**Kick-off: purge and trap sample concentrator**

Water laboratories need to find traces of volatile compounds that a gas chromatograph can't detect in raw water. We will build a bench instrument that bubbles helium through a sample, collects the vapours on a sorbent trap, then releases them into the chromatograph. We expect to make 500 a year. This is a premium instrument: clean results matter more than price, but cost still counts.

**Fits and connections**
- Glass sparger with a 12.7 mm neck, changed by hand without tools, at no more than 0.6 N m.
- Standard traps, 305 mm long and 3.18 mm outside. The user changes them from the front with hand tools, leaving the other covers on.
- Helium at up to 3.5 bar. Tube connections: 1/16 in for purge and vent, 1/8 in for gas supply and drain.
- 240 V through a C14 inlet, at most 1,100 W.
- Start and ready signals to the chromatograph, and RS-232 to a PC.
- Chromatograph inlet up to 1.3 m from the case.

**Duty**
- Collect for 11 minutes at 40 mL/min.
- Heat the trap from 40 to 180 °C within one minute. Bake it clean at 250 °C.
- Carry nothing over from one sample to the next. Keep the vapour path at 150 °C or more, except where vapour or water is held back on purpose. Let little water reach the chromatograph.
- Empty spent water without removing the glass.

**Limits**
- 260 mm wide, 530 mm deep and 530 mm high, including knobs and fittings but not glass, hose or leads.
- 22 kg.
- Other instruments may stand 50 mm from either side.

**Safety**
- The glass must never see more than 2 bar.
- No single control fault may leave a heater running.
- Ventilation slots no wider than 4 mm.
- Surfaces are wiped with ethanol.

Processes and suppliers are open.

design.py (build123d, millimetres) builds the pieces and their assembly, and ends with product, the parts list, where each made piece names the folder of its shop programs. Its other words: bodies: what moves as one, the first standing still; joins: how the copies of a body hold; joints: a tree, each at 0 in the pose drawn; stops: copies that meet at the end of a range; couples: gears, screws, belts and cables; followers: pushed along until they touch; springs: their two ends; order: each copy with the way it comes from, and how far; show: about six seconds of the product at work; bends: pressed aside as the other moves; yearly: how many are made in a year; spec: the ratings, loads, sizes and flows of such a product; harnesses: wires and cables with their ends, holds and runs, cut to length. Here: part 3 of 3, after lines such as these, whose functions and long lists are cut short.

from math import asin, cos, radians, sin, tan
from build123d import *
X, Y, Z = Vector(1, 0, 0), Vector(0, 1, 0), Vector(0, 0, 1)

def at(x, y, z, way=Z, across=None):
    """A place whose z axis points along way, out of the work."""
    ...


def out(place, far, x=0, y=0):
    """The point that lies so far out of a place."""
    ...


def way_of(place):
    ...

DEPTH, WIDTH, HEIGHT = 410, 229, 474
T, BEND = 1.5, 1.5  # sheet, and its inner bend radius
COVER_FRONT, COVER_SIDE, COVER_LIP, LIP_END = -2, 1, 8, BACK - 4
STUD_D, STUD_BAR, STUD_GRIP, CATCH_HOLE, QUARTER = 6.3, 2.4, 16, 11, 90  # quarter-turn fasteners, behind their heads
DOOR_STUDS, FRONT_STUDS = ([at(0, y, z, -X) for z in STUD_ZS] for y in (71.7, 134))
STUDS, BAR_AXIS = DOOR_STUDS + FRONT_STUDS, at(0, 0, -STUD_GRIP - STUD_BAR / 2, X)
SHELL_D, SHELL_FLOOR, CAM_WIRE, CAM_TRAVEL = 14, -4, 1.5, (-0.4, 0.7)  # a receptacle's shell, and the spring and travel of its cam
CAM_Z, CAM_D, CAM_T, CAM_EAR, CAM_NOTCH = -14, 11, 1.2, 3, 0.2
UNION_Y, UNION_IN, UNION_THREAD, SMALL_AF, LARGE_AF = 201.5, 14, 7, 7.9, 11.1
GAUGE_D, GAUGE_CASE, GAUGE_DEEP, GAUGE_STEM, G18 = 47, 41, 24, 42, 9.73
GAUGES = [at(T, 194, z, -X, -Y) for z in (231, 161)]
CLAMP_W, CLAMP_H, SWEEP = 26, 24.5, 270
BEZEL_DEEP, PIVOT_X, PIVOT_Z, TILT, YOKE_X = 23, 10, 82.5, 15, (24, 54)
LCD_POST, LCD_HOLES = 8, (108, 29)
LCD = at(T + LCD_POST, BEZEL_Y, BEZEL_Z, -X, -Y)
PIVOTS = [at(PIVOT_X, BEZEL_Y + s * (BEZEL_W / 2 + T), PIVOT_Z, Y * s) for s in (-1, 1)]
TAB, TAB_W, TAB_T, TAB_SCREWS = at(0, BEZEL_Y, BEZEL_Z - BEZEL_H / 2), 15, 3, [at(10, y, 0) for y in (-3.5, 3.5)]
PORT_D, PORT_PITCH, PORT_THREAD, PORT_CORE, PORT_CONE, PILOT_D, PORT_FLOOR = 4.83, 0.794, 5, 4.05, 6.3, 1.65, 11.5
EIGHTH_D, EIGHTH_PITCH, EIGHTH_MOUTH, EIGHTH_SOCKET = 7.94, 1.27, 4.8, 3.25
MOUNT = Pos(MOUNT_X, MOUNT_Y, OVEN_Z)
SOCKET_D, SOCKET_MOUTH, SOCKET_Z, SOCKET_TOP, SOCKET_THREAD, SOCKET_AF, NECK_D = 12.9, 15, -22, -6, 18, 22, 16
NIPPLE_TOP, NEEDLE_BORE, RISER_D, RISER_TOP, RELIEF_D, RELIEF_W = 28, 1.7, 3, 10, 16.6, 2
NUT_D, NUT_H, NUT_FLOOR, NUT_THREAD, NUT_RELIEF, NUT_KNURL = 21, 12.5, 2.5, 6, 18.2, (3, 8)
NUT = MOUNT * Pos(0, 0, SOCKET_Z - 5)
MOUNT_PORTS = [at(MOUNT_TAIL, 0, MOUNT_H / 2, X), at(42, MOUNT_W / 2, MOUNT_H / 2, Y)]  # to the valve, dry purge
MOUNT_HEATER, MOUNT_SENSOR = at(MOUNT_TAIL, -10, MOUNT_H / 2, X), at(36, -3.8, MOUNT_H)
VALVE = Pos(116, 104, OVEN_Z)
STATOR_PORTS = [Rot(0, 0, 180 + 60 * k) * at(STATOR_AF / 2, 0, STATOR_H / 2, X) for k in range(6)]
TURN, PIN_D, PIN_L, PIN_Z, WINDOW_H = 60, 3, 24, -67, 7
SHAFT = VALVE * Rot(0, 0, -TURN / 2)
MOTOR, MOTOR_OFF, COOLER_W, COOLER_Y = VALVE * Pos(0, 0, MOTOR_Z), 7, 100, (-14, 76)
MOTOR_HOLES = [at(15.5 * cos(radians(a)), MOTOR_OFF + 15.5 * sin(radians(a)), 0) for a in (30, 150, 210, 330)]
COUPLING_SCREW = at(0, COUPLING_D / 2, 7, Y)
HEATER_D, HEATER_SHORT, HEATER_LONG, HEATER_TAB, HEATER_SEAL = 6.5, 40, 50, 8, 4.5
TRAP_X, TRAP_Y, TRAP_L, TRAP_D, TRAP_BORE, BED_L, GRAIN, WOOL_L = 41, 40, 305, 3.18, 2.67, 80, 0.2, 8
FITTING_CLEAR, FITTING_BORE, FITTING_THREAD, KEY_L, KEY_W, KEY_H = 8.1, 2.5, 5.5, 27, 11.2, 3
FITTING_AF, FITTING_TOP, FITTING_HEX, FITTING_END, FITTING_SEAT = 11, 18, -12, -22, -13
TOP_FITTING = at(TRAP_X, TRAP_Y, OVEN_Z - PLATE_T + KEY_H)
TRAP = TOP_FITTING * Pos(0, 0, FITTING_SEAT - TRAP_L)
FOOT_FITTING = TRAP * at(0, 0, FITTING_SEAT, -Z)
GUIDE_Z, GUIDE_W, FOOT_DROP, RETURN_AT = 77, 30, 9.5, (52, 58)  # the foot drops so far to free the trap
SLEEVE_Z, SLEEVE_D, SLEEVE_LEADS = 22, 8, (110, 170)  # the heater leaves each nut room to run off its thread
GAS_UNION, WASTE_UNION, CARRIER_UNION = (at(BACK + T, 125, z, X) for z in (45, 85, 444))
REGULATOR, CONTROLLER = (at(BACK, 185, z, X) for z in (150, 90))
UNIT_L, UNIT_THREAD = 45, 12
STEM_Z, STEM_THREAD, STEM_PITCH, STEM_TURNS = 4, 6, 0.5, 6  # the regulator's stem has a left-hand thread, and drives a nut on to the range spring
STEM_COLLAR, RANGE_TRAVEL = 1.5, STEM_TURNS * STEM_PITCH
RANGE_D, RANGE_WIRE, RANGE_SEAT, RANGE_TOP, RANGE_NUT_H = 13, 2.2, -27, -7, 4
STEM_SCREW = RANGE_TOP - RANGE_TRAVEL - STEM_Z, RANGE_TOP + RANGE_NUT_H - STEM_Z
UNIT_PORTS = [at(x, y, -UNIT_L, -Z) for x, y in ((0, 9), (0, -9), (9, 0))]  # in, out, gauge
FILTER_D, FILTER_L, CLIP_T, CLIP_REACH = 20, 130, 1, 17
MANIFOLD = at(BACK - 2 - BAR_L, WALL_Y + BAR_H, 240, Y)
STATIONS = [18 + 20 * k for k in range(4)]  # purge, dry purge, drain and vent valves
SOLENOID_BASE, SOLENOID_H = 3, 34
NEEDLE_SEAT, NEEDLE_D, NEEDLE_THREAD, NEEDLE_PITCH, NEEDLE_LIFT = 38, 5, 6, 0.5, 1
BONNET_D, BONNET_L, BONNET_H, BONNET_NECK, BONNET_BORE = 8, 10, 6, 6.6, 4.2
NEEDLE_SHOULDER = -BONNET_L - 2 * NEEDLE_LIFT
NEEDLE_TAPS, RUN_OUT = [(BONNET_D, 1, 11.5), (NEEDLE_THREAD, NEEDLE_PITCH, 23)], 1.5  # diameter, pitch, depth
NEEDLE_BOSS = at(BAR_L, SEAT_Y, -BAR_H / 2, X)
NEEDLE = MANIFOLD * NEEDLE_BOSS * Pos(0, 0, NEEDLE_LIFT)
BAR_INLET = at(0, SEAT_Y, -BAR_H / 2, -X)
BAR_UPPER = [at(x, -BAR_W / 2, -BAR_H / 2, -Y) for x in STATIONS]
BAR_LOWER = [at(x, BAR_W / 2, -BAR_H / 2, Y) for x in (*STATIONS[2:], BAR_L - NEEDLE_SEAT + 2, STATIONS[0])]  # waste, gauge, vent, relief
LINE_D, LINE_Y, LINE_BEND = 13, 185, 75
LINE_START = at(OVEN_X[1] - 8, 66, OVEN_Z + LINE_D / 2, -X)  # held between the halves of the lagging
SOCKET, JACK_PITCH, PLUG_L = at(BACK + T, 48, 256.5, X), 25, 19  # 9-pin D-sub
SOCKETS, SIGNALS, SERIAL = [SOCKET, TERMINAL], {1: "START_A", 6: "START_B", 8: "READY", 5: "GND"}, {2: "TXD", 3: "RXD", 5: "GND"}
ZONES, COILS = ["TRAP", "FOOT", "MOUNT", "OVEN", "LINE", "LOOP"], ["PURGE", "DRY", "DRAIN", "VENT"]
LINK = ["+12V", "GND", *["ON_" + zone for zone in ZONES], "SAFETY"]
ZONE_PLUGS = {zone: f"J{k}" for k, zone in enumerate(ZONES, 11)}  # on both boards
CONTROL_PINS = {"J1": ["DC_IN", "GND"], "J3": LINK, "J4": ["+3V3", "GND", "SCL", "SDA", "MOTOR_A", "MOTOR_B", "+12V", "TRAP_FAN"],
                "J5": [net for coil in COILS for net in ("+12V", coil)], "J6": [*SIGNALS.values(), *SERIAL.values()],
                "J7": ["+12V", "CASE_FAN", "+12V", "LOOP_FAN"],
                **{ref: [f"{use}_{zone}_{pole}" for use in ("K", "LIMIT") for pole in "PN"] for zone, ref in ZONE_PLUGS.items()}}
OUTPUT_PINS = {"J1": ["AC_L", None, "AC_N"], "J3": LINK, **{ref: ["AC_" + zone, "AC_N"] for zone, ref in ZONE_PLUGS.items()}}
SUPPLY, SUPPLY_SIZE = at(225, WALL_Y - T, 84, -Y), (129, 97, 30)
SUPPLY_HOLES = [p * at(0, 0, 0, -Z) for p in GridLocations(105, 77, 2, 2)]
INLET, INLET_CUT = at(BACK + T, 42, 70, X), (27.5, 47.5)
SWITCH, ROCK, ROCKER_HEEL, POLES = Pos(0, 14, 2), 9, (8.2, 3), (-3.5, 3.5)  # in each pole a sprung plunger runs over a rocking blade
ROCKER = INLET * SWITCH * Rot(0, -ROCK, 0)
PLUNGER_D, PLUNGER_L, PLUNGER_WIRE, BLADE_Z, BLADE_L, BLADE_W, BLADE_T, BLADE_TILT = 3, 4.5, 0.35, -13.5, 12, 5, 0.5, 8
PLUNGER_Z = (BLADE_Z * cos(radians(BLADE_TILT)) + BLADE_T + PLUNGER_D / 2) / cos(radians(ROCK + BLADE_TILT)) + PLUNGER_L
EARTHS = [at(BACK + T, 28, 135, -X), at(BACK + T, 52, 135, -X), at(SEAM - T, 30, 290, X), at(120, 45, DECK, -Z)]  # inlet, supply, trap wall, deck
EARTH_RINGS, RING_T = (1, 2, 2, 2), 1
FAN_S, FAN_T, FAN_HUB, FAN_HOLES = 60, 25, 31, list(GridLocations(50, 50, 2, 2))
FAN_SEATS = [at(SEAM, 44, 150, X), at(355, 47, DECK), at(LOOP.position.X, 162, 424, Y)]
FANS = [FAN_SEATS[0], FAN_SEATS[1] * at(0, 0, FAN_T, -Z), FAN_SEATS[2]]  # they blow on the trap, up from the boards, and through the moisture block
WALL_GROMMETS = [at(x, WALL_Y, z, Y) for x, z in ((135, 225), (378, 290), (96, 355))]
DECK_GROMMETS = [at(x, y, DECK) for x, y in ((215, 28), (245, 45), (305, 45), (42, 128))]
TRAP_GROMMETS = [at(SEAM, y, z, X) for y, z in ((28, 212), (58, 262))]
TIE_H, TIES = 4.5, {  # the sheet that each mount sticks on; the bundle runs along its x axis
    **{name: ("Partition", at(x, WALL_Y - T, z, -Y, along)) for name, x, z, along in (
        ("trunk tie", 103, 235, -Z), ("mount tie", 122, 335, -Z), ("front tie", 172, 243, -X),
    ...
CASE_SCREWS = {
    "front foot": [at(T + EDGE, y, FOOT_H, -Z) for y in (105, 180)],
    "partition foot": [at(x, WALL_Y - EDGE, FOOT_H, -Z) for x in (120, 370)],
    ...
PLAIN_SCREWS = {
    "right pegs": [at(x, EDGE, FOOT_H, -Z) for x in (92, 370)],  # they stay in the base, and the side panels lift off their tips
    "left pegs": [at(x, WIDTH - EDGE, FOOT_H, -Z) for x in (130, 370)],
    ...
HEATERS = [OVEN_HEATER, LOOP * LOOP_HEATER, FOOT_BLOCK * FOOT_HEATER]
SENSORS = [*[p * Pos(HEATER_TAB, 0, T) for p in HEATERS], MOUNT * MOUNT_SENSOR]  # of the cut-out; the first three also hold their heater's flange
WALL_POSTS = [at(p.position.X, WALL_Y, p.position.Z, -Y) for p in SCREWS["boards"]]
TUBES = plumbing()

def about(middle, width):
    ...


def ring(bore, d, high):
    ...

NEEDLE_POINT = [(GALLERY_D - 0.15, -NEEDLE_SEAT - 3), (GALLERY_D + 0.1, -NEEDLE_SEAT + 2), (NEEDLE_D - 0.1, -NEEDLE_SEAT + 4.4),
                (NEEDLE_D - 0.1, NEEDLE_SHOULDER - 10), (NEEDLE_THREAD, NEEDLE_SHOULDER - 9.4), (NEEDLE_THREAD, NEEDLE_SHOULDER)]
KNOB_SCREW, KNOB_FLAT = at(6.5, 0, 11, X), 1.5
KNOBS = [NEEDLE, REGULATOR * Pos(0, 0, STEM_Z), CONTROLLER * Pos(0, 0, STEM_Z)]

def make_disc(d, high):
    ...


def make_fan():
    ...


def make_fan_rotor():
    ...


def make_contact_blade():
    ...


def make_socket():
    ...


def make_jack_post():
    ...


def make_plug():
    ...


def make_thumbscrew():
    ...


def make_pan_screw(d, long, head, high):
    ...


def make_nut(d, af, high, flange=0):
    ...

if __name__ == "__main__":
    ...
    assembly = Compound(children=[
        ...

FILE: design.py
        *[ROCKER * Pos(0, y, PLUNGER_Z) * ring(PLUNGER_D - 2 * PLUNGER_WIRE, PLUNGER_D, -PLUNGER_Z) for y in POLES],  # Rocker spring
        *[INLET * SWITCH * Location((0, y, BLADE_Z), (0, BLADE_TILT, 0)) * make_contact_blade() for y in POLES],  # Contact blade
        *[p * make_disc(4, 10) for p in EARTHS],  # Earth stud
        *[p * Pos(0, 0, T + rings * RING_T) * make_nut(4, 7, 4.6, 10) for p, rings in zip(EARTHS, EARTH_RINGS)],  # Earth nut
        *[p * make_fan() for p in FANS],  # Fan
        *[p * make_fan_rotor() for p in FANS],  # Fan rotor
        *[fan * p * at(0, 0, -T, -Z) * make_pan_screw(5, 10, 9.5, 4.1) for fan in FAN_SEATS for p in FAN_HOLES],  # Fan screw
        *[p * make_socket() for p in SOCKETS],  # Signal socket
        SOCKET * make_plug(),  # Signal plug-1
        *[p * Pos(x, 0) * make_jack_post() for p in SOCKETS for x in about(0, JACK_PITCH)],  # Jack post
        *[SOCKET * Pos(x, 0, 8) * make_thumbscrew() for x in about(0, JACK_PITCH)],  # Thumbscrew
    ])


def made(material, finish, *names, **more):
    return {name: {"folder": name.lower().replace(" ", "_"), "material": material, "finish": finish, **more} for name in names}


def bought(name, material, finish, grams, *threads, **more):
    return {"bought": name, "material": material, "finish": finish, "grams": grams, "threads": list(threads), **more}


def thread(male, d, pitch, start, end, place=Location()):
    return {"male": male, "d": d, "pitch": pitch, "from": out(place, start), "to": out(place, end)}


def port_threads(*places):
    return [thread(False, PORT_D, PORT_PITCH, 0, -PORT_THREAD, p) for p in places]


def copies(name, last, first=1):
    return [f"{name}-{k}" for k in range(first, last + 1)]


def put(names, way=None, travel=30, **more):
    return {"put": [names] if isinstance(names, str) else names, **({"from": way, "travel": travel} if way else {}), **more}


def drive(*keys):
    """The step that drives these groups of screws."""
    name, family = ("Case screw", CASE_SCREWS) if keys[0] in CASE_SCREWS else ("Screw", PLAIN_SCREWS)
    owners = [key for key, places in family.items() for _ in places]
    return put([f"{name}-{k + 1}" for k, key in enumerate(owners) if key in keys], way_of(family[keys[0]][0]), 10)


def group(name, way, travel, *steps):
    return [{"group": name, "steps": list(steps)}, put("@" + name, way, travel)]


def hang(panel, travel, first, places):
    """Each stud is pushed through the panel and its retainer, and turned shut."""
    return [put(copies("Stud retainer", first + 1, first), -X, 10), put(panel, -X, travel),
            *[put(f"Quarter-turn stud-{k}", -X, 25, turn={"at": p.position, "axis": -X, "angle": QUARTER}) for k, p in enumerate(places, first)]]


def receptacles(*numbers):
    return [put([f"Receptacle{part}-{k}" for part in ("", " cam", " spring")], X, 5) for k in numbers]


def tie_mounts(sheet):
    return [put(f"Tie mount-{k}", way_of(p), 30) for k, (host, p) in enumerate(TIES.values(), 1) if host == sheet]


def nuts_of(name):
    first = 2 * list(TUBES).index(name) + 1
    return copies("Port nut", first + 1, first)


def plumb(*names, ends=(0, 1)):
    return [step for name in names for step in (
        *[put(nuts_of(name)[k], way_of(TUBES[name][k]), 11) for k in ends], put(name + "-1", in_place="threaded"))]


def joint(name, kind, place, **more):
    return {"name": name, "type": kind, "on": "frame", "moves": name, "at": place.position, "axis": way_of(place), **more}


SS, AL, EXTRUDED, STEEL, PANEL = "stainless steel 316", "aluminium 6061-T6", "aluminium 6063-T6", "steel DC01", "#dcd7cf paint"
GAUGE = "panel pressure gauge 40, 0 to 4 bar, glass window, G1/8 stem with 10-32 port"
GEAR_MOTOR, THRUST = "spur gear motor 37 x 57, 12 V 5 W, 35 rpm, 0.7 N m", "thrust ball bearing F8-16M, 8 x 16 x 5, stainless, dry"
REGULATOR_UNIT = f"pressure regulator 0 to 4 bar, panel mount, with compression spring {RANGE_WIRE} x {RANGE_D}, free length 20.2, 42 N/mm"
FLOW_UNIT = "diaphragm flow controller 0 to 110 mL/min, panel mount"
FAN = "axial fan 60 x 60 x 25, 12 V 2 W, 38 m3/h"
MAINS = ("IEC appliance inlet with switch and fuse, C14, 10 A, snap-in, 1.5 mm, fuse 5 x 20 T5A, "
         f"each pole with compression spring {PLUNGER_WIRE} x {PLUNGER_D}, free length 10, 0.82 N/mm")
RECEPTACLE = f"press-in receptacle for a quarter-turn stud 6.3, cam on a compression spring {CAM_WIRE} x {CAM_D}, free length 14, 20 N/mm"
SENSED = "earthed sheath, glass-braid leads, insulated type K thermocouple"
TWICE_SENSED = "earthed sheath, glass-braid leads, two insulated type K thermocouples, for control and for the cut-out"
UNION_THREADS = thread(True, UNION_THREAD, 0.75, 0, -UNION_IN), *port_threads(at(0, 0, -UNION_IN, -Z))
PIECES = {
    **made(STEEL, PANEL, "Base", "Rear panel", "Right panel", "Left panel", "Front panel", "Mount hood", "Mount plate"),
    **made(STEEL, "#dad7d6 paint", "Trap door"),
    **made(STEEL, "#3187c8 paint", "Top cover", "Display bezel"),
    **made(STEEL, "black paint", "Front wall", "Partition", "Trap wall", "Deck", "Oven lid"),
    **made(STEEL, "zinc steel", "Display yoke", "Gauge clamp", "Fan bracket"),
    **made("stainless steel 304", SS, "Trap guide", "Trap rest", "Moisture plate"),
    **made("brass C260", "brass", "Display tab"),
    **made(AL, "aluminium", "Oven plate", "Foot block", "Motor adapter"),
    **made(EXTRUDED, "aluminium", "Moisture block"),
    **made("aluminium 5052-H32", "black anodised aluminium", "Cooling plate"),
    **made(SS, SS, "Valve body", "Valve shaft", "Valve coupling", "Trap tube"),
    **made(SS, SS, "Valve stator", threads=port_threads(*STATOR_PORTS)),
    **made(SS, SS, "Mount block", threads=port_threads(*MOUNT_PORTS)),
    **made(SS, SS, "Mount fitting", threads=[thread(True, SOCKET_THREAD, 1, SOCKET_Z, -14), thread(True, PORT_D, PORT_PITCH, NIPPLE_TOP, 21.5)]),
    **made(SS, SS, "Sparger nut", threads=[thread(False, SOCKET_THREAD, 1, NUT_H, NUT_H - NUT_THREAD)]),
    **made(SS, SS, "Trap fitting", threads=[thread(True, 8, 1, FITTING_TOP, FITTING_THREAD), thread(True, EIGHTH_D, EIGHTH_PITCH, FITTING_END, -14.5), *port_threads(at(0, 0, FITTING_TOP))]),

    **made(SS, SS, "Manifold", threads=[*[thread(False, d, pitch, 10 - depth, -depth, NEEDLE_BOSS) for d, pitch, depth in NEEDLE_TAPS],
                                        *port_threads(BAR_INLET, *BAR_UPPER, *BAR_LOWER)]),
    **made("brass C360", "nickel", "Needle", threads=[thread(True, NEEDLE_THREAD, NEEDLE_PITCH, NEEDLE_POINT[-3][1], NEEDLE_SHOULDER)]),
    **made("brass C360", "nickel", "Bonnet", threads=[thread(True, BONNET_D, 1, -BONNET_L, -RELIEF_W)]),
    **made(SS, SS, *TUBES, flexible=True),
    **made("stainless spring steel 301", SS, "Valve spring"),
    **made("polyimide", "brown plastic", "Valve rotor"),
    **made("PTFE", "white plastic", "Sparger ferrule"),
    **made("silicone", "#8e2f1e rubber", "Mount pad"),
    **made("ceramic fibre board", "white", "Lower insulation", "Upper insulation"),
    **made("FR4", "green", "Controller board", "Output board"),
    **made("stainless spring steel 301", "#dad7d6 paint", "Door clip", flexible=True),
    **{name: {"bought": size} for name, size in {  # the supply takes 2 mm of screw at most, the gearbox 3
        "Screw": "ISO7045 M3x6", "Short screw": "ISO7045 M3x5 thread lock", "Supply screw": "ISO7045 M3x4", "Washer": "ISO7089 M3",
        "Pivot screw": "ISO4762 M3x8", "Wave washer": "DIN137 M3", "Pivot nut": "ISO10511 M3", "Manifold screw": "ISO4762 M3x25",
        "Motor screw": "ISO4762 M3x16 thread lock", "Hub screw": "ISO4026 M3x5 thread lock", "Neck screw": "ISO4026 M4x8 thread lock",
        "Fan screw": "TAPPING 5x10", "Lid standoff": "STANDOFF M4x12", "Earth stud": "STUD M4x10", "Foot": "FOOT 20x8"}.items()},
    **{name: {"bought": size, "material": "stainless steel 304"} for name, size in {  # these touch heated blocks
        "Valve screw": "ISO4762 M3x16", "Oven screw": "ISO4762 M4x20", "Block standoff": "STANDOFF M4x28",
        "Set screw": "ISO4026 M3x4", "Fitting nut": "ISO4035 M8x1", "Standoff": "STANDOFF M3x10", "Oven standoff": "STANDOFF M4x18",
        "Drive pin": "ISO2338 2.5x8", "Stop pin": "ISO2338 3x24"}.items()},
    "Case screw": bought("serrated flange pan screw M3 x 6, cross recess, zinc plated", "steel", "zinc steel", 0.8, thread(True, 3, 0.5, 0, -6)),
    "Earth nut": bought("serrated flange nut M4, class 8, zinc plated", "steel", "zinc steel", 1.5, thread(False, 4, 0.7, 0, 4.6)),
    "Needle O-ring": {"bought": "ORING 3.3x1", "material": "rubber FKM"},
    "Quarter-turn stud": bought("quarter-turn stud 6.3, slotted oval head, 3 mm grip", "steel", "chrome", 4.6),
    "Receptacle": bought(RECEPTACLE, "steel", "zinc steel", 6.5),
    "Receptacle cam": bought(RECEPTACLE, "hardened steel", "zinc steel", 1),
    "Receptacle spring": bought(RECEPTACLE, "spring steel", "steel", 2),
    "Stud retainer": bought("push-on retainer for a 6.3 stud", "stainless steel 304", SS, 0.1),
    "Plate screw": bought("knurled panel screw M4 x 8, cross recess", "steel", "nickel", 4, thread(True, 4, 0.7, 0, -8)),
    "Weld bush": bought("tapped weld stud M3, 6 x 8", "mild steel S235", "steel", 1.3, thread(False, 3, 0.5, 0, LCD_POST)),
    "Grommet": bought("silicone grommet for a 20 mm hole, 20 x 15, 1.5 mm panel", "silicone", "black rubber", 1.8),
    "Tie mount": bought("self-adhesive cable tie mount 19 x 19", "PA6", "black plastic", 1),
    "Port nut": bought("10-32 nut with ferrule for 1/16 in tube", SS, SS, 2, thread(True, PORT_D, PORT_PITCH, 2, 1 - PORT_THREAD)),
    "Trap nut": bought("compression nut with ferrule for 1/8 in tube", SS, SS, 6, thread(False, EIGHTH_D, EIGHTH_PITCH, 6, -2)),
    "Small union": bought("bulkhead union, 1/16 in compression to 10-32 port", SS, SS, 5, *UNION_THREADS),
    "Large union": bought("bulkhead union, 1/8 in compression to 10-32 port, inert-coated", SS, "#5a4034 steel", 9, *UNION_THREADS),
    "Union nut": bought("panel nut M7 x 0.75", SS, SS, 1, thread(False, UNION_THREAD, 0.75, 0, 2.5)),
    "Unit nut": bought("panel nut M12 x 1", "brass", "nickel", 2, thread(False, UNIT_THREAD, 1, 0, 3)),
    "Gauge nut": bought("lock nut G1/8", "brass", "brass", 3, thread(False, G18, 0.907, 0, 4)),
    "Gauge": bought(GAUGE, "steel", "black paint", 70, thread(True, G18, 0.907, -GAUGE_DEEP, -GAUGE_STEM), *port_threads(at(0, 0, -GAUGE_STEM, -Z))),
    "Gauge dial": bought(GAUGE, "aluminium", "white paint", 1.5),
    "Gauge pointer": bought(GAUGE, "aluminium", "black paint", 0.2),
    "Gauge window": bought(GAUGE, "glass", "clear", 2.7),
    "Regulator": bought(REGULATOR_UNIT, "aluminium", "aluminium", 98, thread(True, UNIT_THREAD, 1, 0, 9), *port_threads(*UNIT_PORTS)),
    "Regulator stem": bought(REGULATOR_UNIT, "brass", "nickel", 5, thread(True, STEM_THREAD, STEM_PITCH, *STEM_SCREW)),
    "Regulator nut": bought(REGULATOR_UNIT, "steel", "zinc steel", 3.7, thread(False, STEM_THREAD, STEM_PITCH, 0, RANGE_NUT_H)),
    "Regulator spring": bought(REGULATOR_UNIT, "spring steel", "steel", 6.5),
    "Flow controller": bought(FLOW_UNIT, "aluminium", "aluminium", 110, thread(True, UNIT_THREAD, 1, 0, 9), *port_threads(*UNIT_PORTS[:2])),
    "Flow stem": bought(FLOW_UNIT, "brass", "nickel", 3),
    "Knob": bought("control knob 19 x 19 for a 4 mm shaft", "aluminium", "black paint", 13, thread(False, 3, 0.5, 3, -4.5, KNOB_SCREW)),
    "Hydrocarbon filter": bought("in-line charcoal gas filter 20 x 130", "aluminium", "aluminium", 70, *port_threads(at(0, 0, 0, -Z), at(0, 0, FILTER_L))),
    "Filter clip": bought("nylon P-clip 20 mm, 12 wide, M3", "PA6", "black plastic", 1.5, flexible=True),
    "Solenoid valve": bought("2/2 manifold solenoid valve 12 V 2 W, closed at rest, FKM seat and face seals", SS, SS, 55),
    "Relief valve": bought("relief valve, 10-32 coned end, opens at 1.7 bar", SS, SS, 16, thread(True, PORT_D, PORT_PITCH, 2, 1 - PORT_THREAD)),  # it guards the glass
    "Sorbent bed": bought("porous sorbent 60/80 mesh: charcoal, silica gel and polymer, from the foot up", "porous granules", "grey", 0.2),
    "Wool plug": bought("silanised glass wool filter plug", "glass wool felt", "white", 0.02),
    "Thrust bearing seat": bought(THRUST, "stainless steel 440C", "steel", 1.6),
    "Thrust bearing race": bought(THRUST, "stainless steel 440C", "steel", 2.6),
    "Gear motor": bought(GEAR_MOTOR, "steel", "zinc steel", 163, *[thread(False, 3, 0.5, 0, -3, p) for p in MOTOR_HOLES]),
    "Motor shaft": bought(GEAR_MOTOR, "steel", "steel", 7),
    "Mount heater": bought(f"cartridge heater 6.5 x 50, 240 V 50 W, {SENSED}", "stainless steel 304", SS, 8),
    "Cartridge heater": bought(f"flanged high-density cartridge heater 6.5 x 40, 240 V 160 W, {SENSED}", "stainless steel 304", SS, 8),
    "Trap heater": bought(f"clamp-on sleeve heater for 1/8 in tube, 240 V 300 W, {TWICE_SENSED}", "stainless steel 304", SS, 35),
    "Transfer line": bought(f"heated transfer hose 1830 long, 240 V 100 W, {TWICE_SENSED}", "silicone foam in glass braid", "white fabric", 250, *port_threads(LINE_START), flexible=True),
    "Limit sensor": bought("screw-in type K thermocouple M3 x 6, insulated, glass-braid leads", "stainless steel 304", SS, 1.5, thread(True, 3, 0.5, 0, -6)),
    "Line gland": bought("brass cable gland M20 x 1.5, cable 7 to 13 mm, IP68", "brass", "nickel", 47, thread(True, 20, 1.5, 0, -7)),
    "Gland nut": bought("gland lock nut M20 x 1.5", "brass", "nickel", 3.6, thread(False, 20, 1.5, 0, 3)),
    "Display": bought("LCD module with I2C backpack, 20 x 2, 116 x 37, 3.3 V", "glass-filled epoxy board", "#7f948b plastic", 45),
    "Power supply": bought("enclosed power supply 12 V 100 W, 8.5 A, 129 x 97 x 30", "aluminium", "dark grey paint", 340, *[thread(False, 3, 0.5, 0, -2, p) for p in SUPPLY_HOLES]),
    "Mains inlet": bought(MAINS, "PA6", "black plastic", 45),
    "Rocker": bought(MAINS, "PC", "black plastic", 1.5),
    "Rocker plunger": bought(MAINS, "PA6", "white plastic", 0.05),
    "Rocker spring": bought(MAINS, "spring steel", "steel", 0.08),
    "Contact blade": bought(MAINS, "brass", "silver", 0.2),
    "Fan": bought(FAN, "PBT-GF30", "black plastic", 38),
    "Fan rotor": bought(FAN, "PBT-GF30", "black plastic", 26),
    "Signal socket": bought("D-sub 9 panel socket with M3 nuts", "steel", "nickel", 7, *[thread(False, 3, 0.5, -T, -T - 3, Pos(x, 0)) for x in about(0, JACK_PITCH)]),
    "Signal plug": bought("D-sub 9 cable plug", "PVC", "#aaa396 plastic", 20),
    "Jack post": bought("D-sub jack post M3", "brass", "nickel", 1, thread(True, 3, 0.5, 0, -5), thread(False, 3, 0.5, 5, 1)),
    "Thumbscrew": bought("D-sub thumbscrew M3", "steel", "nickel", 2.5, thread(True, 3, 0.5, -2, -6)),
}

VALVE_STEPS = [
    put("Oven plate-1"), put("Valve body-1", Z, 100), put(copies("Valve screw", 6, 4), -Z, 20),
    put(["Thrust bearing seat-1", "Thrust bearing race-1"], Z, 65), put("Valve spring-1", Z, 65),
    *group("shaft", Z, 85, put("Valve shaft-1"), put(copies("Drive pin", 3), Z, 10)),
    put("Valve rotor-1", Z), put("Valve stator-1", Z), put(copies("Valve screw", 3), Z), put("Stop pin-1", out(SHAFT, 0, 1) - SHAFT.position),
    put("Trap fitting-1", -Z), put("Fitting nut-1", Z), put("Cartridge heater-1", X, 45), put("Limit sensor-1", X, 10)]
DECK_STEPS = [
    put("Deck-1"), put(copies("Oven standoff", 3) + copies("Block standoff", 4), -Z), put(["Earth stud-4", *copies("Grommet", 7, 4)], Z), put("Lower insulation-1", Z),
    put(["Fan-2", "Fan rotor-2"], Z), put(copies("Fan screw", 8, 5), -Z), *tie_mounts("Deck"),
    *group("valve", Z, 105, *VALVE_STEPS), put(copies("Oven screw", 3), Z), *plumb("Sample tube", ends=(1,)),
    *group("mount", -X, 40, put("Mount block-1"), put("Mount fitting-1", -Z, 35), put("Mount heater-1", X, 55), put("Set screw-3", -Y, 10),
           put("Limit sensor-4", Z, 10), put(nuts_of("Sample tube")[0], X, 11)),  # it slides on to the end of the sample tube
    put(copies("Oven screw", 5, 4), Z),
    *group("moisture block", Z, 30, put("Moisture block-1"), put("Cartridge heater-2", -Y, 45), put("Limit sensor-2", -Y, 10)),
    *plumb("Moisture loop"), put("Moisture plate-1", Z), put(copies("Oven screw", 7, 6), Z),  # the loop is laid in from above, as bent
    *group("loop fan", Z, 30, put("Fan bracket-1"), put(["Fan-3", "Fan rotor-3"], Y), put(copies("Fan screw", 12, 9), -Y)), drive("fan bracket"),
    *group("drive", -Z, 40, put(["Gear motor-1", "Motor shaft-1"]), put("Cooling plate-1", Z), put("Motor adapter-1", Z), put(copies("Motor screw", 4), Z),
           put("Valve coupling-1", Z), put("Hub screw-1", way_of(SHAFT * COUPLING_SCREW), 20)),
    put("Neck screw-1", Y, 12)]
FRONT_STEPS = [
    put("Front wall-1"), *receptacles(3, 4), put([*copies("Small union", 2), "Large union-1"], -X), put(copies("Union nut", 3), X),
    *[put([f"Gauge{part}-{k}" for part in ("", " dial", " pointer", " window")], -X, 50) for k in (1, 2)],
    put(copies("Gauge clamp", 2), X, 45), put(copies("Gauge nut", 2), X)]
DISPLAY_STEPS = [
    put("Display bezel-1"), put(copies("Weld bush", 4), X), put("Display tab-1", -Z), put(copies("Short screw", 2), Z, 6), put("Display yoke-1", X),
    *[step for k, p in enumerate(PIVOTS, 1) for step in (
        put(f"Pivot screw-{k}", -way_of(p), 10), put(f"Wave washer-{k}", way_of(p), 10), put([f"Pivot nut-{k}", f"Short screw-{k + 2}"], way_of(p), 10))],
    put("Display-1", X, 60), drive("display")]
PARTITION_STEPS = [
    put("Partition-1"), *receptacles(1, 2), put(copies("Standoff", len(WALL_POSTS)), Y), put(copies("Grommet", 3), Y), *tie_mounts("Partition"),
    put(["Controller board-1", "Output board-1", "Power supply-1"], -Y), drive("boards"), put(copies("Washer", 4), Y), put(copies("Supply screw", 4), Y),
    *group("manifold", Y, 30, put("Manifold-1"), put(copies("Solenoid valve", 4), Y), drive("solenoids"), put("Relief valve-1", -Z),
           *group("needle", X, 45, put("Needle-1"), put("Needle O-ring-1", -X, 15)), put("Bonnet-1", X)),
    put(copies("Manifold screw", 2), Y)]
REAR_STEPS = [
    put("Rear panel-1"), put(copies("Earth stud", 2), X),
    put(["Mains inlet-1", "Rocker-1", *copies("Rocker plunger", 2), *copies("Rocker spring", 2), *copies("Contact blade", 2)], X, 40),
    put(copies("Large union", 3, 2), X), put(copies("Union nut", 5, 4), -X),
    put([f"Regulator{part}-1" for part in ("", " stem", " nut", " spring")], -X), put(["Flow controller-1", "Flow stem-1"], -X), put(copies("Unit nut", 2), X),
    put(copies("Signal socket", 2), -X), put(copies("Jack post", 4), X), *tie_mounts("Rear panel")]
TRAP_STEPS = [
    put("Trap tube-1"), put("Wool plug-1", -Z, 40), *[put(bed, Z, TRAP_L) for bed in copies("Sorbent bed", 3)], put("Wool plug-2", Z, 40),
    put("Trap heater-1", Z, TRAP_L), put("Trap nut-1", Z), put("Trap nut-2", -Z), put("Trap fitting-2", -Z), put("Foot block-1", -Z),
    put("Fitting nut-2", -Z), put("Cartridge heater-3", X, 45), put("Limit sensor-3", X, 10)]
LOW_TUBES = list(TUBES)[:7]
HIGH_TUBES = [name for name in TUBES if name not in (*LOW_TUBES, "Sample tube", "Moisture loop")]
ORDER = [
    put("Base-1"), put(copies("Foot", 4), -Z), drive("right pegs", "left pegs"),
    *group("partition", Z, 30, *PARTITION_STEPS), drive("partition foot"),
    *group("front", Z, 400, *FRONT_STEPS), drive("front foot"), drive("front wall"),
    *group("display", X, 60, *DISPLAY_STEPS), drive("yoke"),
    *group("trap wall", -Y, 90, put("Trap wall-1"), put("Earth stud-3", -X), put(copies("Grommet", 9, 8), X), put(["Fan-1", "Fan rotor-1"], X),
           put(copies("Fan screw", 4), -X), put(["Trap guide-1", "Trap rest-1"], -X), drive("guide"), *tie_mounts("Trap wall")), drive("trap foot"), drive("trap wall"),
    *group("rear", X, 70, *REAR_STEPS), drive("rear foot"), drive("rear wall"),
    put(copies("Knob", 3), X), *[put(f"Hub screw-{k}", way_of(p * KNOB_SCREW), 10) for k, p in enumerate(KNOBS, 2)],
    *group("filter", Z, 20, put("Hydrocarbon filter-1"), put("Filter clip-1", -X, 40), put("Filter clip-2", X, 40)), drive("filter"),
    *plumb(*LOW_TUBES),
    {"group": "deck", "steps": DECK_STEPS}, put("@deck", path=[[0, 0, 20], [-8, 0, 0], [0, 0, 200]]), drive("front deck", "partition deck"), drive("rear deck"),
    {"group": "trap", "steps": TRAP_STEPS}, put("@trap", path=[[0, 0, -FOOT_DROP], [-80, 0, 0]]),
    put("Line gland-1", -X), put(["Gland nut-1", "Large union-4"], X), put("Union nut-6", -X), put("Transfer line-1", in_place="threaded"), *plumb(*HIGH_TUBES),
    *[put(f"Earth nut-{k}", way_of(p), 12) for k, p in enumerate(EARTHS, 1)], put("Upper insulation-1", Z, 60),
    *group("lid", Z, 90, put("Oven lid-1"), put("Lid standoff-1", X)), drive("oven lid"),
    put("Right panel-1", path=[[0, 0, 5], [0, -30, 0]]), put("Left panel-1", path=[[0, 0, 5], [0, 30, 0]]), drive("right panel", "left panel"), drive("right ledge", "left ledge"),
    *hang("Front panel-1", 30, 3, FRONT_STUDS), put("Mount plate-1", -Y, 60), put("Plate screw-1", -X),
    put("Top cover-1", Z, 90), drive("top cover"),
    put("Mount pad-1", -X), put("Mount pad-2", Z), put("Mount hood-1", Z), put("Set screw-1", -Y, 10), put("Set screw-2", Y, 10),
    put("Sparger ferrule-1", -Z), put("Sparger nut-1", -Z),
    {"group": "door", "steps": [put("Trap door-1"), put("Door clip-1", Y)]}, *hang("@door", 90, 1, DOOR_STUDS),
    put("Signal plug-1", X), put(copies("Thumbscrew", 2), X)]


# Wiring
def end(copy, by, place, **more):
    return {"on": copy, "by": by, "at": place.position, "out": way_of(place), "row": out(place, 0, 1) - place.position, **more}


def plug(board, ref, **more):
    return {"board": board + " board-1", "ref": ref, **more}


def fork(x, y, z, along):
    return {"at": [x, y, z], "along": along}


def ties(bundle, *names):
    return {name: {"tie": f"Tie mount-{k}", "at": out(p, TIE_H + bundle / 2), "along": out(p, 0, 1) - p.position}
            for k, (name, (_, p)) in enumerate(TIES.items(), 1) if name in names}


def wires(source, nets, targets, kinds, amps, first=1):
    """From a row of pins to the same few pins on each target in turn."""
    ends = [(f"{target}.{pin}", kind) for target in targets for pin, kind in kinds.items()]
    return [[net, f"{source}.{k}", *to, amps] for k, (net, to) in enumerate(zip(nets[first - 1:], ends), first)]


def harness(name, ends, holds, runs, *leads, **more):
    return {"name": name, "after": "Drain tube-1", "ends": ends, "holds": holds, "runs": runs, "wires": sum(leads, []), **more}


def terminal(y):
    return end("Power supply-1", "ferrule", SUPPLY * at(SUPPLY_SIZE[0] / 2, y, 12, X), pitch=9.5)


def earth(k, way, ring=0):
    stud = EARTHS[k - 1]
    return end(f"Earth stud-{k}", "ring M4", at(*out(stud, T + ring * RING_T), way), row=way_of(stud))


def through(grommet, aside):
    return [out(grommet, far - T / 2, aside) for far in (7, -7)]


def colours(size, *names, first=1):
    return {pin: f"{size} {name}" for pin, name in enumerate(names, first)}


def sensors(name, zones, holds, runs):
    """A zone's plug takes the thermocouple in its heater, and that of its cut-out. Both are type K wire all the way."""
    ends, leads = {}, []
    for zone in zones:
        ends |= {zone + " plug": plug("Controller", ZONE_PLUGS[zone], keyed=BY_LENGTH), zone: end(ZONE_HEATERS[zone], "lead", SENSOR_LEADS[zone])}
        pins = [f"{zone}.{k}" for k in range(1, 5)]
        if zone in CARTRIDGES:
            k = list(CARTRIDGES).index(zone)
            ends[zone + " limit"], pins[2:] = end(f"Limit sensor-{k + 1}", "lead", SENSORS[k] * Pos(0, 0, 5)), [zone + " limit.1", zone + " limit.2"]
        leads += [[net, f"{zone} plug.{k}", pin, "AWG26 glass " + ("green" if k % 2 else "white"), 0]
                  for k, (net, pin) in enumerate(zip(CONTROL_PINS[ZONE_PLUGS[zone]], pins), 1)]
    return harness(name, ends, holds, runs, leads)


PAIR, THREADED, BY_LENGTH = colours("AWG24", "red", "black"), {"fitted_in_place": True}, "by a marker sleeve, and by the length of its branch"
CARTRIDGES = dict(zip(("OVEN", "LOOP", "FOOT", "MOUNT"), [*HEATERS, MOUNT * MOUNT_HEATER]))
ZONE_HEATERS = {**dict(zip(CARTRIDGES, [*copies("Cartridge heater", 3), "Mount heater-1"])), "TRAP": "Trap heater-1", "LINE": "Transfer line-1"}
POWER_LEADS, SENSOR_LEADS = ({**{zone: p * Pos(aside, 0, HEATER_SEAL) for zone, p in CARTRIDGES.items()},
                              "TRAP": TRAP * at(7, 0, z, X), "LINE": LINE_START * at(-LINE_D / 2, 0, -along, -X)}
                             for aside, z, along in zip((-1.2, 1.6), SLEEVE_LEADS, (28, 60)))
EARTH_WIRE, HOT_EARTH_WIRE = "0.75 mm2 green-yellow", "0.75 mm2 silicone green-yellow"  # the deck's stud lies under the oven
HARNESSES = [
    harness("Mains", {"inlet": end("Mains inlet-1", "spade 4.8", INLET * at(0, 14, -25, -Z), pitch=12), "supply": terminal(30), "relays": plug("Output", "J1")},
            ties(4.5, "mains tie"), [["inlet", 95, "supply"], ["supply", 65, "mains tie", 85, "relays"]],
            *[[[net, f"inlet.{pin}", f"supply.{pin}", "0.75 mm2 " + colour, 4], [net, f"supply.{pin}", f"relays.{to}", "0.75 mm2 " + colour, 3.9]]
              for net, pin, to, colour in (("AC_L", 1, 1, "brown"), ("AC_N", 2, 3, "blue"))]),
    harness("Earth", {"inlet": end("Mains inlet-1", "spade 4.8", INLET * at(0, -11.5, -25, -Z)), "stud": earth(1, -Z)},
            {}, [["inlet", 140, [355, 20, 80], [395, 25, 102], "stud"]], [["PE", "stud.1", "inlet.1", EARTH_WIRE]]),
    harness("Supply earth", {"supply": terminal(12), "stud": earth(2, -Z)},
            {}, [["stud", 130, [385, 52, 106], "supply"]], [["PE", "stud.1", "supply.1", EARTH_WIRE]]),
    harness("Chassis earth", {"rear": earth(2, Z, 1), "deck": earth(4, -Y, 1), "trap wall": earth(3, Z, 1)}, ties(2.5, *[name for name in TIES if "bond" in name]),
            [["rear", 88, "low bond tie", 128, "high bond tie", 125, "rear bond tie", 144, "front bond tie", 48, "deck"], ["deck", 110, [105, 14, 365], "trap wall"]],
            [["PE", "rear.1", "deck.1", HOT_EARTH_WIRE], ["PE", "deck.1", "trap wall.1", HOT_EARTH_WIRE]]),
    harness("Low voltage", {"supply": terminal(-28), "board": plug("Controller", "J1")}, ties(3.5, "low tie", "high tie"),
            [["supply", 95, "low tie", 130, "high tie", 95, "board"]], wires("board", CONTROL_PINS["J1"], ["supply"], colours("AWG20", "red", "black"), 2)),
    harness("Relay link", {"board": plug("Controller", "J3"), "relays": plug("Output", "J3")}, {}, [["board", 75, "relays"]],
            wires("board", LINK, ["relays"], colours("AWG26", "red", "black", *["grey"] * len(ZONES), "white"), 0.15)),
    harness("Heaters", {  # all outside the oven, in glass sleeving, apart from the thermocouples
        "trap stud": earth(3, Y), "deck stud": earth(4, X), **{zone: end(ZONE_HEATERS[zone], "lead", POWER_LEADS[zone]) for zone in ZONES},
        **{zone + " plug": plug("Output", ref, keyed=BY_LENGTH) for zone, ref in ZONE_PLUGS.items()}},
        {"trap fork": fork(70, 28, 212, X), "oven fork": fork(215, 28, 396, -Z), "deck fork": fork(160, 38, 375, -X), "high fork": fork(103, 62, 325, -Z),
         "stud fork": fork(103, 68, 290, -Z), "low fork": fork(122, 58, 200, X), "plug fork": fork(175, 36, 180, X),
         **ties(4, "foot tie", "lead tie"), **ties(6.5, "oven tie", "trunk tie")},
        [{"via": run, "cover": "white sleeve"} for run in (
            ["FOOT", 62, [69, 17, 76], "foot tie", 115, [58, 22, 190], "trap fork"], ["TRAP", 70, [64, 44, 207], [56, 32, 222], "trap fork"],  # slack for a trap change
            ["trap fork", 70, out(TRAP_GROMMETS[0], 8), "low fork"],
            ["OVEN", 52, "oven fork"], ["LINE", 55, "oven fork"], ["LOOP", 65, [213, 55, 409], "oven fork"],
            ["MOUNT", 115, [51, 88, 410], [48, 112, 403], *through(DECK_GROMMETS[3], 3), "lead tie", 95, *through(WALL_GROMMETS[2], -3), "high fork"],
            ["oven fork", 58, out(DECK_GROMMETS[0], -8), "oven tie", 22, "deck fork", 88, "high fork", 37, "stud fork", 60, "trunk tie", 48, "low fork", 65, "plug fork"])]
        + [["deck fork", 35, "deck stud"], ["stud fork", 36, "trap stud"], *[["plug fork", 42 + 14 * k, zone + " plug"] for k, zone in enumerate(ZONES)]],
        *[wires(zone + " plug", OUTPUT_PINS[ref], [zone], colours("AWG22 glass", "brown", "blue"), 1.25) for zone, ref in ZONE_PLUGS.items()],
        [["PE", f"{stud} stud.1", zone + ".3", "AWG22 glass green-yellow"] for stud, zones in (("trap", ZONES[:3]), ("deck", ZONES[3:])) for zone in zones]),
    sensors("Trap sensors", ZONES[:2],
            {"foot fork": fork(70, 54, 71, Y), "wall fork": fork(72, 58, 262, X), "plug fork": fork(130, 46, 275, X), **ties(2.5, "foot sensor tie", "wall tie")},
            [["FOOT", 30, [70, 38, 74], "foot fork"], ["FOOT limit", 20, "foot fork", 58, [72, 66, 82], "foot sensor tie", 98, "wall tie", 72, [62, 62, 245], "wall fork"],
             ["TRAP", 70, [62, 40, 282], "wall fork", 65, out(TRAP_GROMMETS[1], 8), "plug fork", 41, "TRAP plug"], ["plug fork", 45, "FOOT plug"]]),
    sensors("Mount sensors", ZONES[2:3], {"fork": fork(38, 128, 402, -Z), **ties(2.5, "limit tie", "mount tie")},
            [["MOUNT", 80, [51, 91, 430], [44, 120, 430], "fork"], ["MOUNT limit", 85, [24, 102, 445], [36, 126, 430], "fork"],
             ["fork", 60, *through(DECK_GROMMETS[3], -3), "limit tie", 115, [96, 118, 362], *through(WALL_GROMMETS[2], 3), "mount tie", 62, "MOUNT plug"]]),
    sensors("Deck sensors", ZONES[3:], {"deck fork": fork(245, 45, 393, -Z), "plug fork": fork(172, 44, 358, -Z), **ties(4, "sensor tie")},
            [*[[name, 82, [205, 48, 397], "deck fork"] for name in ("OVEN", "OVEN limit")], *[[name, 56, "deck fork"] for name in ("LINE", "LOOP", "LOOP limit")],
             ["deck fork", 60, out(DECK_GROMMETS[1], -8), "sensor tie", 48, "plug fork"], *[["plug fork", 55 - 12 * k, zone + " plug"] for k, zone in enumerate(ZONES[3:])]]),
    harness("Front", {
        "board": plug("Controller", "J4", **THREADED), "display": end("Display-1", "JST XH 4", LCD * at(0, 0, -8, -Z)),
        "motor": end("Gear motor-1", "solder", MOTOR * at(0, MOTOR_OFF, -57.3, -Z), pitch=10), "fan": end("Fan-1", "lead", FANS[0] * at(-15, FAN_S / 2, 20, Y))},
        {"fork": fork(133, 100, 225, Y), **ties(4.5, "front tie"), **ties(3.5, "motor tie", "display tie")},
        [["board", 70, "front tie", 75, out(WALL_GROMMETS[0], -10), "fork", 55, "motor tie", 110, "display tie", 130, "display"],
         ["fork", 45, "motor"], ["front tie", 140, [135, 22, 220], "fan"]],
        wires("board", CONTROL_PINS["J4"], ["display"], colours("AWG26", "red", "black", "yellow", "white"), 0.05),
        wires("board", CONTROL_PINS["J4"], ["motor", "fan"], PAIR, 0.4, first=5)),
    harness("Solenoids", {
        "board": plug("Controller", "J5", **THREADED),
        **{coil: end(f"Solenoid valve-{k}", "lead", MANIFOLD * Pos(x, 0, SOLENOID_H)) for k, (coil, x) in enumerate(zip(COILS, STATIONS), 1)}},
        {"fork": fork(375, 160, 265, -X), **ties(5.5, "rear tie", "coil tie")},
        [["board", 65, "rear tie", 115, out(WALL_GROMMETS[1], -14), out(WALL_GROMMETS[1], 9), "coil tie", 60, "fork"],
         *[["fork", 100 - 20 * k, coil] for k, coil in enumerate(COILS)]], wires("board", CONTROL_PINS["J5"], COILS, PAIR, 0.2)),
    harness("Deck fans", {
        "board": plug("Controller", "J7"), "case": end("Fan-2", "lead", FANS[1] * at(-FAN_S / 2, 0, 5, -X)), "loop": end("Fan-3", "lead", FANS[2] * at(FAN_S / 2, 15, 5, X))},
        {"fork": fork(305, 45, 394, Z), **ties(2.5, "fan tie")},
        [["board", 60, out(DECK_GROMMETS[2], -10), "fork", 28, "case"], ["fork", 80, "fan tie", 80, "loop"]], wires("board", CONTROL_PINS["J7"], ["case", "loop"], PAIR, 0.2)),
    harness("Signal", {"board": plug("Controller", "J6"), **{name: end(f"Signal socket-{k}", "solder", SOCKETS[k - 1] * at(0, 0, -8, -Z), pitch=2.77)
                                                            for k, name in enumerate(("chromatograph", "terminal"), 1)}},
            {"fork": fork(350, 42, 295, X)}, [["board", 55, "fork", 70, "chromatograph"], ["fork", 60, "terminal"]],
            wires("board", CONTROL_PINS["J6"], ["chromatograph"], dict.fromkeys(SIGNALS, "AWG26 grey"), 0.02),
            wires("board", CONTROL_PINS["J6"], ["terminal"], dict.fromkeys(SERIAL, "AWG26 white"), 0.02, first=len(SIGNALS) + 1)),
    harness("Chromatograph lead", {
        "plug": end("Signal socket-1", "D-sub 9", SOCKET * at(0, -7.2, 18, Vector(0, -1, 1)), drawn="Signal plug-1"),
        "far": {"by": "open", "at": out(SOCKET, 6, 58, -46), "out": -Y}}, {}, [["plug", 102, out(SOCKET, 30, 0, -28), out(SOCKET, 16, 12, -46), "far"]],
        after="Thumbscrew-2", cables=[{"kind": "4x0.14 screened cable grey", "d": 4, "from": "plug", "to": "far",
                                       "cores": [[net, str(k), str(k), "white", 0.02] for k, net in SIGNALS.items()]}])]


def flow(start, finish, **settings):
    return {"of": "helium", "bar": 1.4, "in": start.position, "out": finish.position, "bore": 0.7, **settings}


def spring(copy, place, body, start, other, finish):
    return {"copy": copy, "from": [body, out(place, start)], "to": [other, out(place, finish)]}


def act(name, moves, start, finish, grip, where, by, *curve, source="worked"):
    return {"act": name, "joint": moves, "from": start, "to": finish, "grip": grip, "at": where, "hold": "Base-1", "by": by, "curve": curve, "source": source}


LATCHES = "lower stud", "upper stud", "lower panel stud", "upper panel stud"
CAMS, PLUNGERS, BLADES = [name.replace("stud", "cam") for name in LATCHES], ["live plunger", "neutral plunger"], ["live blade", "neutral blade"]
product = {
    "name": "Purge and trap sample concentrator",
    "yearly": 500,
    "pieces": PIECES,
    "bodies": {
        "frame": ["Base-1"],
        "valve": ["Valve rotor-1", "Valve shaft-1", "Valve spring-1", "Thrust bearing race-1", *copies("Drive pin", 3), "Stop pin-1",
                  "Valve coupling-1", "Hub screw-1", "Motor shaft-1"],
        "display": ["Display bezel-1", "Display-1", "Display tab-1", *copies("Short screw", 2), *copies("Weld bush", 4), *drive("display")["put"]],
        "needle": ["Needle-1", "Needle O-ring-1", "Knob-1", "Hub screw-2"],
        "nut": ["Sparger nut-1"], "door": ["Trap door-1", "Door clip-1"], "range nut": ["Regulator nut-1"],
        **{name: [f"{piece}-{k}"] for piece, names in (("Receptacle cam", CAMS), ("Rocker plunger", PLUNGERS), ("Contact blade", BLADES)) for k, name in enumerate(names, 1)},
        **{name: [f"Quarter-turn stud-{k}", f"Stud retainer-{k}"] for k, name in enumerate(LATCHES, 1)},
        "pressure": ["Regulator stem-1", "Knob-2", "Hub screw-3"], "flow": ["Flow stem-1", "Knob-3", "Hub screw-4"],
        "switch": ["Rocker-1"], "trap fan": ["Fan rotor-1"], "case fan": ["Fan rotor-2"], "loop fan": ["Fan rotor-3"],
        "trap gauge": ["Gauge pointer-1"], "system gauge": ["Gauge pointer-2"]},
    "joins": [
        ["Mount fitting-1", "Mount block-1", "braze"], ["Mains inlet-1", "Rear panel-1", "snap"],
        ["Door clip-1", "Trap door-1", "weld"],  # two spot welds, before the powder coat
        ["Lid standoff-1", "Oven lid-1", "press"], ["Stop pin-1", "Valve shaft-1", "press"],
        ["Line gland-1", "Transfer line-1", "clamp"], ["Trap heater-1", "Trap tube-1", "clamp"],
        *[[f"Earth stud-{k}", host + "-1", "press"] for k, host in enumerate(["Rear panel"] * 2 + ["Trap wall", "Deck"], 1)],
        *[[f"Receptacle-{k}", host + "-1", "press"] for k, host in enumerate(["Partition"] * 2 + ["Front wall"] * 2, 1)],
        *[[f"Stud retainer-{k}", f"Quarter-turn stud-{k}", "press"] for k in range(1, 5)],
        *[[copy, host, how] for name, count, host, how in (
            ("Foot", 4, "Base-1", "glue"), ("Standoff", len(WALL_POSTS), "Partition-1", "press"), ("Oven standoff", 3, "Deck-1", "press"),
            ("Block standoff", 4, "Deck-1", "press"), ("Weld bush", 4, "Display bezel-1", "weld"), ("Drive pin", 3, "Valve shaft-1", "press"), ("Trap nut", 2, "Trap tube-1", "crimp"),
            ("Mount pad", 2, "Mount block-1", "glue"), ("Wool plug", 2, "Trap tube-1", "press"), ("Filter clip", 2, "Hydrocarbon filter-1", "clamp")) for copy in copies(name, count)],
        *[[f"Tie mount-{k}", host + "-1", "glue"] for k, (host, _) in enumerate(TIES.values(), 1)],
        *[[f"Gauge window-{k}", f"Gauge-{k}", "glue"] for k in (1, 2)],
        *[[nut, name + "-1", "crimp"] for name in TUBES for nut in nuts_of(name)]],  # of port and trap nuts only the ferrule is swaged on

    "joints": [
        joint("valve", "hinge", VALVE, range=[0, TURN], holds_by=["Valve rotor-1", "Valve stator-1"]),
        joint("display", "hinge", PIVOTS[1], range=[0, TILT], holds_by=["Display yoke-1", "Display bezel-1"]),
        joint("needle", "screw", NEEDLE, pitch=NEEDLE_PITCH, range=about(0, 720 * NEEDLE_LIFT / NEEDLE_PITCH), holds_by=["Needle O-ring-1", "Manifold-1"]),
        joint("nut", "screw", NUT, pitch=1, range=[-360 * 8.5, 0], comes_out=True),
        joint("door", "slide", DOOR_STUDS[0], range=[0, 90], comes_out=True, after=dict.fromkeys(LATCHES[:2], QUARTER)),
        *[joint(name, "hinge", p, on="door" if k < 3 else "frame", range=[0, QUARTER], holds_by=[f"Quarter-turn stud-{k}", f"Receptacle cam-{k}"])
          for k, (name, p) in enumerate(zip(LATCHES, DOOR_STUDS + FRONT_STUDS), 1)],
        *[joint(name, "slide", p, range=CAM_TRAVEL) for name, p in zip(CAMS, STUDS)],
        joint("pressure", "hinge", REGULATOR, range=[-STEM_TURNS * 360, 0]), joint("range nut", "slide", REGULATOR, range=[-RANGE_TRAVEL, 0]),
        joint("flow", "hinge", CONTROLLER, range=about(0, 14 * 360)),  # its stem doesn't rise
        *[joint(name, "hinge", p * at(0, 0, 2, -Z), range=[0, SWEEP], holds_by="load") for name, p in zip(("trap gauge", "system gauge"), GAUGES)],
        joint("switch", "hinge", INLET * SWITCH * at(0, 0, 0, Y), range=[0, 2 * ROCK]),
        *[joint(name, "slide", ROCKER * Pos(0, y), on="switch", range=[-0.2, 1]) for name, y in zip(PLUNGERS, POLES)],
        *[joint(name, "hinge", INLET * SWITCH * at(0, y, BLADE_Z, -Y), range=[0, 2 * BLADE_TILT]) for name, y in zip(BLADES, POLES)],
        *[joint(name, "hinge", p) for name, p in zip(("trap fan", "case fan", "loop fan"), FANS)]],
    "stops": [
        *[{"joint": "valve", "at": angle, "between": ["Stop pin-1", "Valve body-1"]} for angle in (0, TURN)],
        *[{"joint": "display", "at": angle, "between": ["Display bezel-1", "Short screw-3"]} for angle in (0, TILT)],
        {"joint": "needle", "at": -720, "between": ["Knob-1", "Bonnet-1"]}, {"joint": "needle", "at": 720, "between": ["Needle-1", "Bonnet-1"]},
        *[{"joint": name, "at": angle, "between": [f"Quarter-turn stud-{k}", f"Receptacle cam-{k}"]} for k, name in enumerate(LATCHES, 1) for angle in (0, QUARTER)],
        *[{"joint": "switch", "at": angle, "between": ["Rocker-1", "Mains inlet-1"]} for angle in (0, 2 * ROCK)],
        {"joint": "nut", "at": 0, "between": ["Sparger nut-1", "Sparger ferrule-1"]}],
    "couples": [{"follows": "range nut", "drive": "pressure", "ratio": STEM_PITCH / 360, "left": True, "between": ["Regulator nut-1", "Regulator stem-1"]}],
    "followers": [
        *[{"joint": name, "between": [f"Receptacle cam-{k}", f"Quarter-turn stud-{k}"], "toward": -1} for k, name in enumerate(CAMS, 1)],
        *[{"joint": name, "between": [f"Rocker plunger-{k}", f"Contact blade-{k}"], "toward": -1} for k, name in enumerate(PLUNGERS, 1)],
        *[{"joint": name, "between": [f"Contact blade-{k}", f"Rocker plunger-{k}"], "toward": 1} for k, name in enumerate(BLADES, 1)]],  # it tips once the plunger is past its edge
    "springs": [
        spring("Regulator spring-1", REGULATOR, "frame", RANGE_SEAT, "range nut", RANGE_TOP),
        *[spring(f"Receptacle spring-{k}", p, "frame", SHELL_FLOOR, name, CAM_Z) for k, (name, p) in enumerate(zip(CAMS, STUDS), 1)],
        *[spring(f"Rocker spring-{k}", ROCKER * Pos(0, y), "switch", 0, name, PLUNGER_Z) for k, (name, y) in enumerate(zip(PLUNGERS, POLES), 1)]],
    "bends": [["Door clip-1", "Trap wall-1"]],
    "order": ORDER,
    "harnesses": HARNESSES,
    "spec": {
        "size": [None, WIDTH + 2 * COVER_SIDE, HEIGHT], "grams": 19100, "volts": 240, "watts": 960, "bar": 4, "range_c": [10, 300],
        "hot": {**dict.fromkeys(["Trap heater-1", *copies("Cartridge heater", 3)], 300), "Mount heater-1": 200, "Transfer line-1": 200},
        "mates": [[copy, "10-32 port"] for copy in ("Valve stator-1", "Manifold-1", "Mount block-1", "Trap fitting-1")],
        "wetted": ["Sparger ferrule-1", "Mount fitting-1", "Mount block-1", "Sample tube-1", "Valve stator-1", "Valve rotor-1", "Moisture loop-1",
                   *copies("Trap fitting", 2), "Trap tube-1", "Return tube-1", "Transfer tube-1", "Dry purge tube-1"],
        "meets": ["water", "methanol", "helium"],
        "flows": [  # purge: sample to the trap's head, and carrier to the line; desorb: carrier to the trap's foot, and its head to the line
            flow(MOUNT * Pos(0, 0, SOCKET_TOP + 1), TOP_FITTING, open={"valve": 0}, shut={"valve": TURN}), flow(CARRIER_UNION, LINE_START, open={"valve": 0}),
            *[flow(*ends, open={"valve": TURN}, shut={"valve": 0}) for ends in ((CARRIER_UNION, FOOT_FITTING), (TOP_FITTING, LINE_START))]],
        "work": [{"drive": "valve", "by": "motor", "out": "valve", "travel": TURN, "newtons": 90, "rated": 700}],
        "acts": [
            act("fitting nut", "nut", -360, 0, "Sparger nut-1", out(NUT, 5, -NUT_D / 2), [["Sparger nut-1", "Sparger ferrule-1"]], (-360, 20), (-60, 30), (0, 500)),
            act("key press", "switch", 0, 18, "Rocker-1", out(INLET, 6, 7, 14),
                [*copies("Rocker spring", 2), *zip(copies("Rocker plunger", 2), copies("Contact blade", 2))], (0, 3), (8, 2.2), (10, -0.1), (17, -0.9), (18, 3)),
            act("set the pressure", "pressure", 0, -750, "Knob-2", out(KNOBS[1], 16), ["Regulator spring-1", ["Regulator stem-1", "Regulator-1"]], (0, 10), (-750, 60)),
            act("set the purge flow", "flow", 0, 360, "Knob-3", out(KNOBS[2], 16), ["range spring of the flow controller"], (0, 40), (360, 40), source="usual values"),
            act("set the trap pressure", "needle", 0, -600, "Knob-1", out(NEEDLE, 16), [["Needle O-ring-1", "Manifold-1"]], (0, 15), (-10, 10), (-600, 10)),
            act("tilt the display", "display", 0, TILT, "Display tab-1", out(TAB, -1, -6), [["Display yoke-1", "Display bezel-1"], *copies("Wave washer", 2)], (0, 14), (1, 12), (TILT, 12)),
            act("undo a door stud with a screwdriver", "upper stud", 0, QUARTER, "Quarter-turn stud-2", out(DOOR_STUDS[1], 1, 4),
                ["Receptacle spring-2", ["Quarter-turn stud-2", "Receptacle cam-2"]], (0, 250), (15, 80), (25, 50), (35, -25), (50, -25), (55, 0), (QUARTER, 0)),
            act("take off the trap door", "door", 0, 90, "Quarter-turn stud-1", out(DOOR_STUDS[0], 1),
                [["Door clip-1", "Trap wall-1"], ["Trap door-1", "Trap wall-1"], ["Trap door-1", "Base-1"]], (0, 2.9), (5, 2.9), (6, 0.8), (7, 1.3), (90, 1.3))]},
    "show": [
        {"move": {"nut": -360}, "seconds": 0.6}, {"move": {"nut": 0}, "seconds": 0.6}, {"move": {"switch": 18, "display": TILT}, "seconds": 0.8},
        {"light": True, "seconds": 0.4}, {"move": {"pressure": -750, "system gauge": 95}, "seconds": 0.8},
        {"move": {"flow": 360, "needle": -600, "trap gauge": 25}, "seconds": 0.8},
        {"move": {"valve": TURN, "trap gauge": 0, "case fan": 720, "loop fan": 1440}, "seconds": 1}, {"move": {"valve": 0, "case fan": 1440, "trap fan": 1440}, "seconds": 1.2}],
}
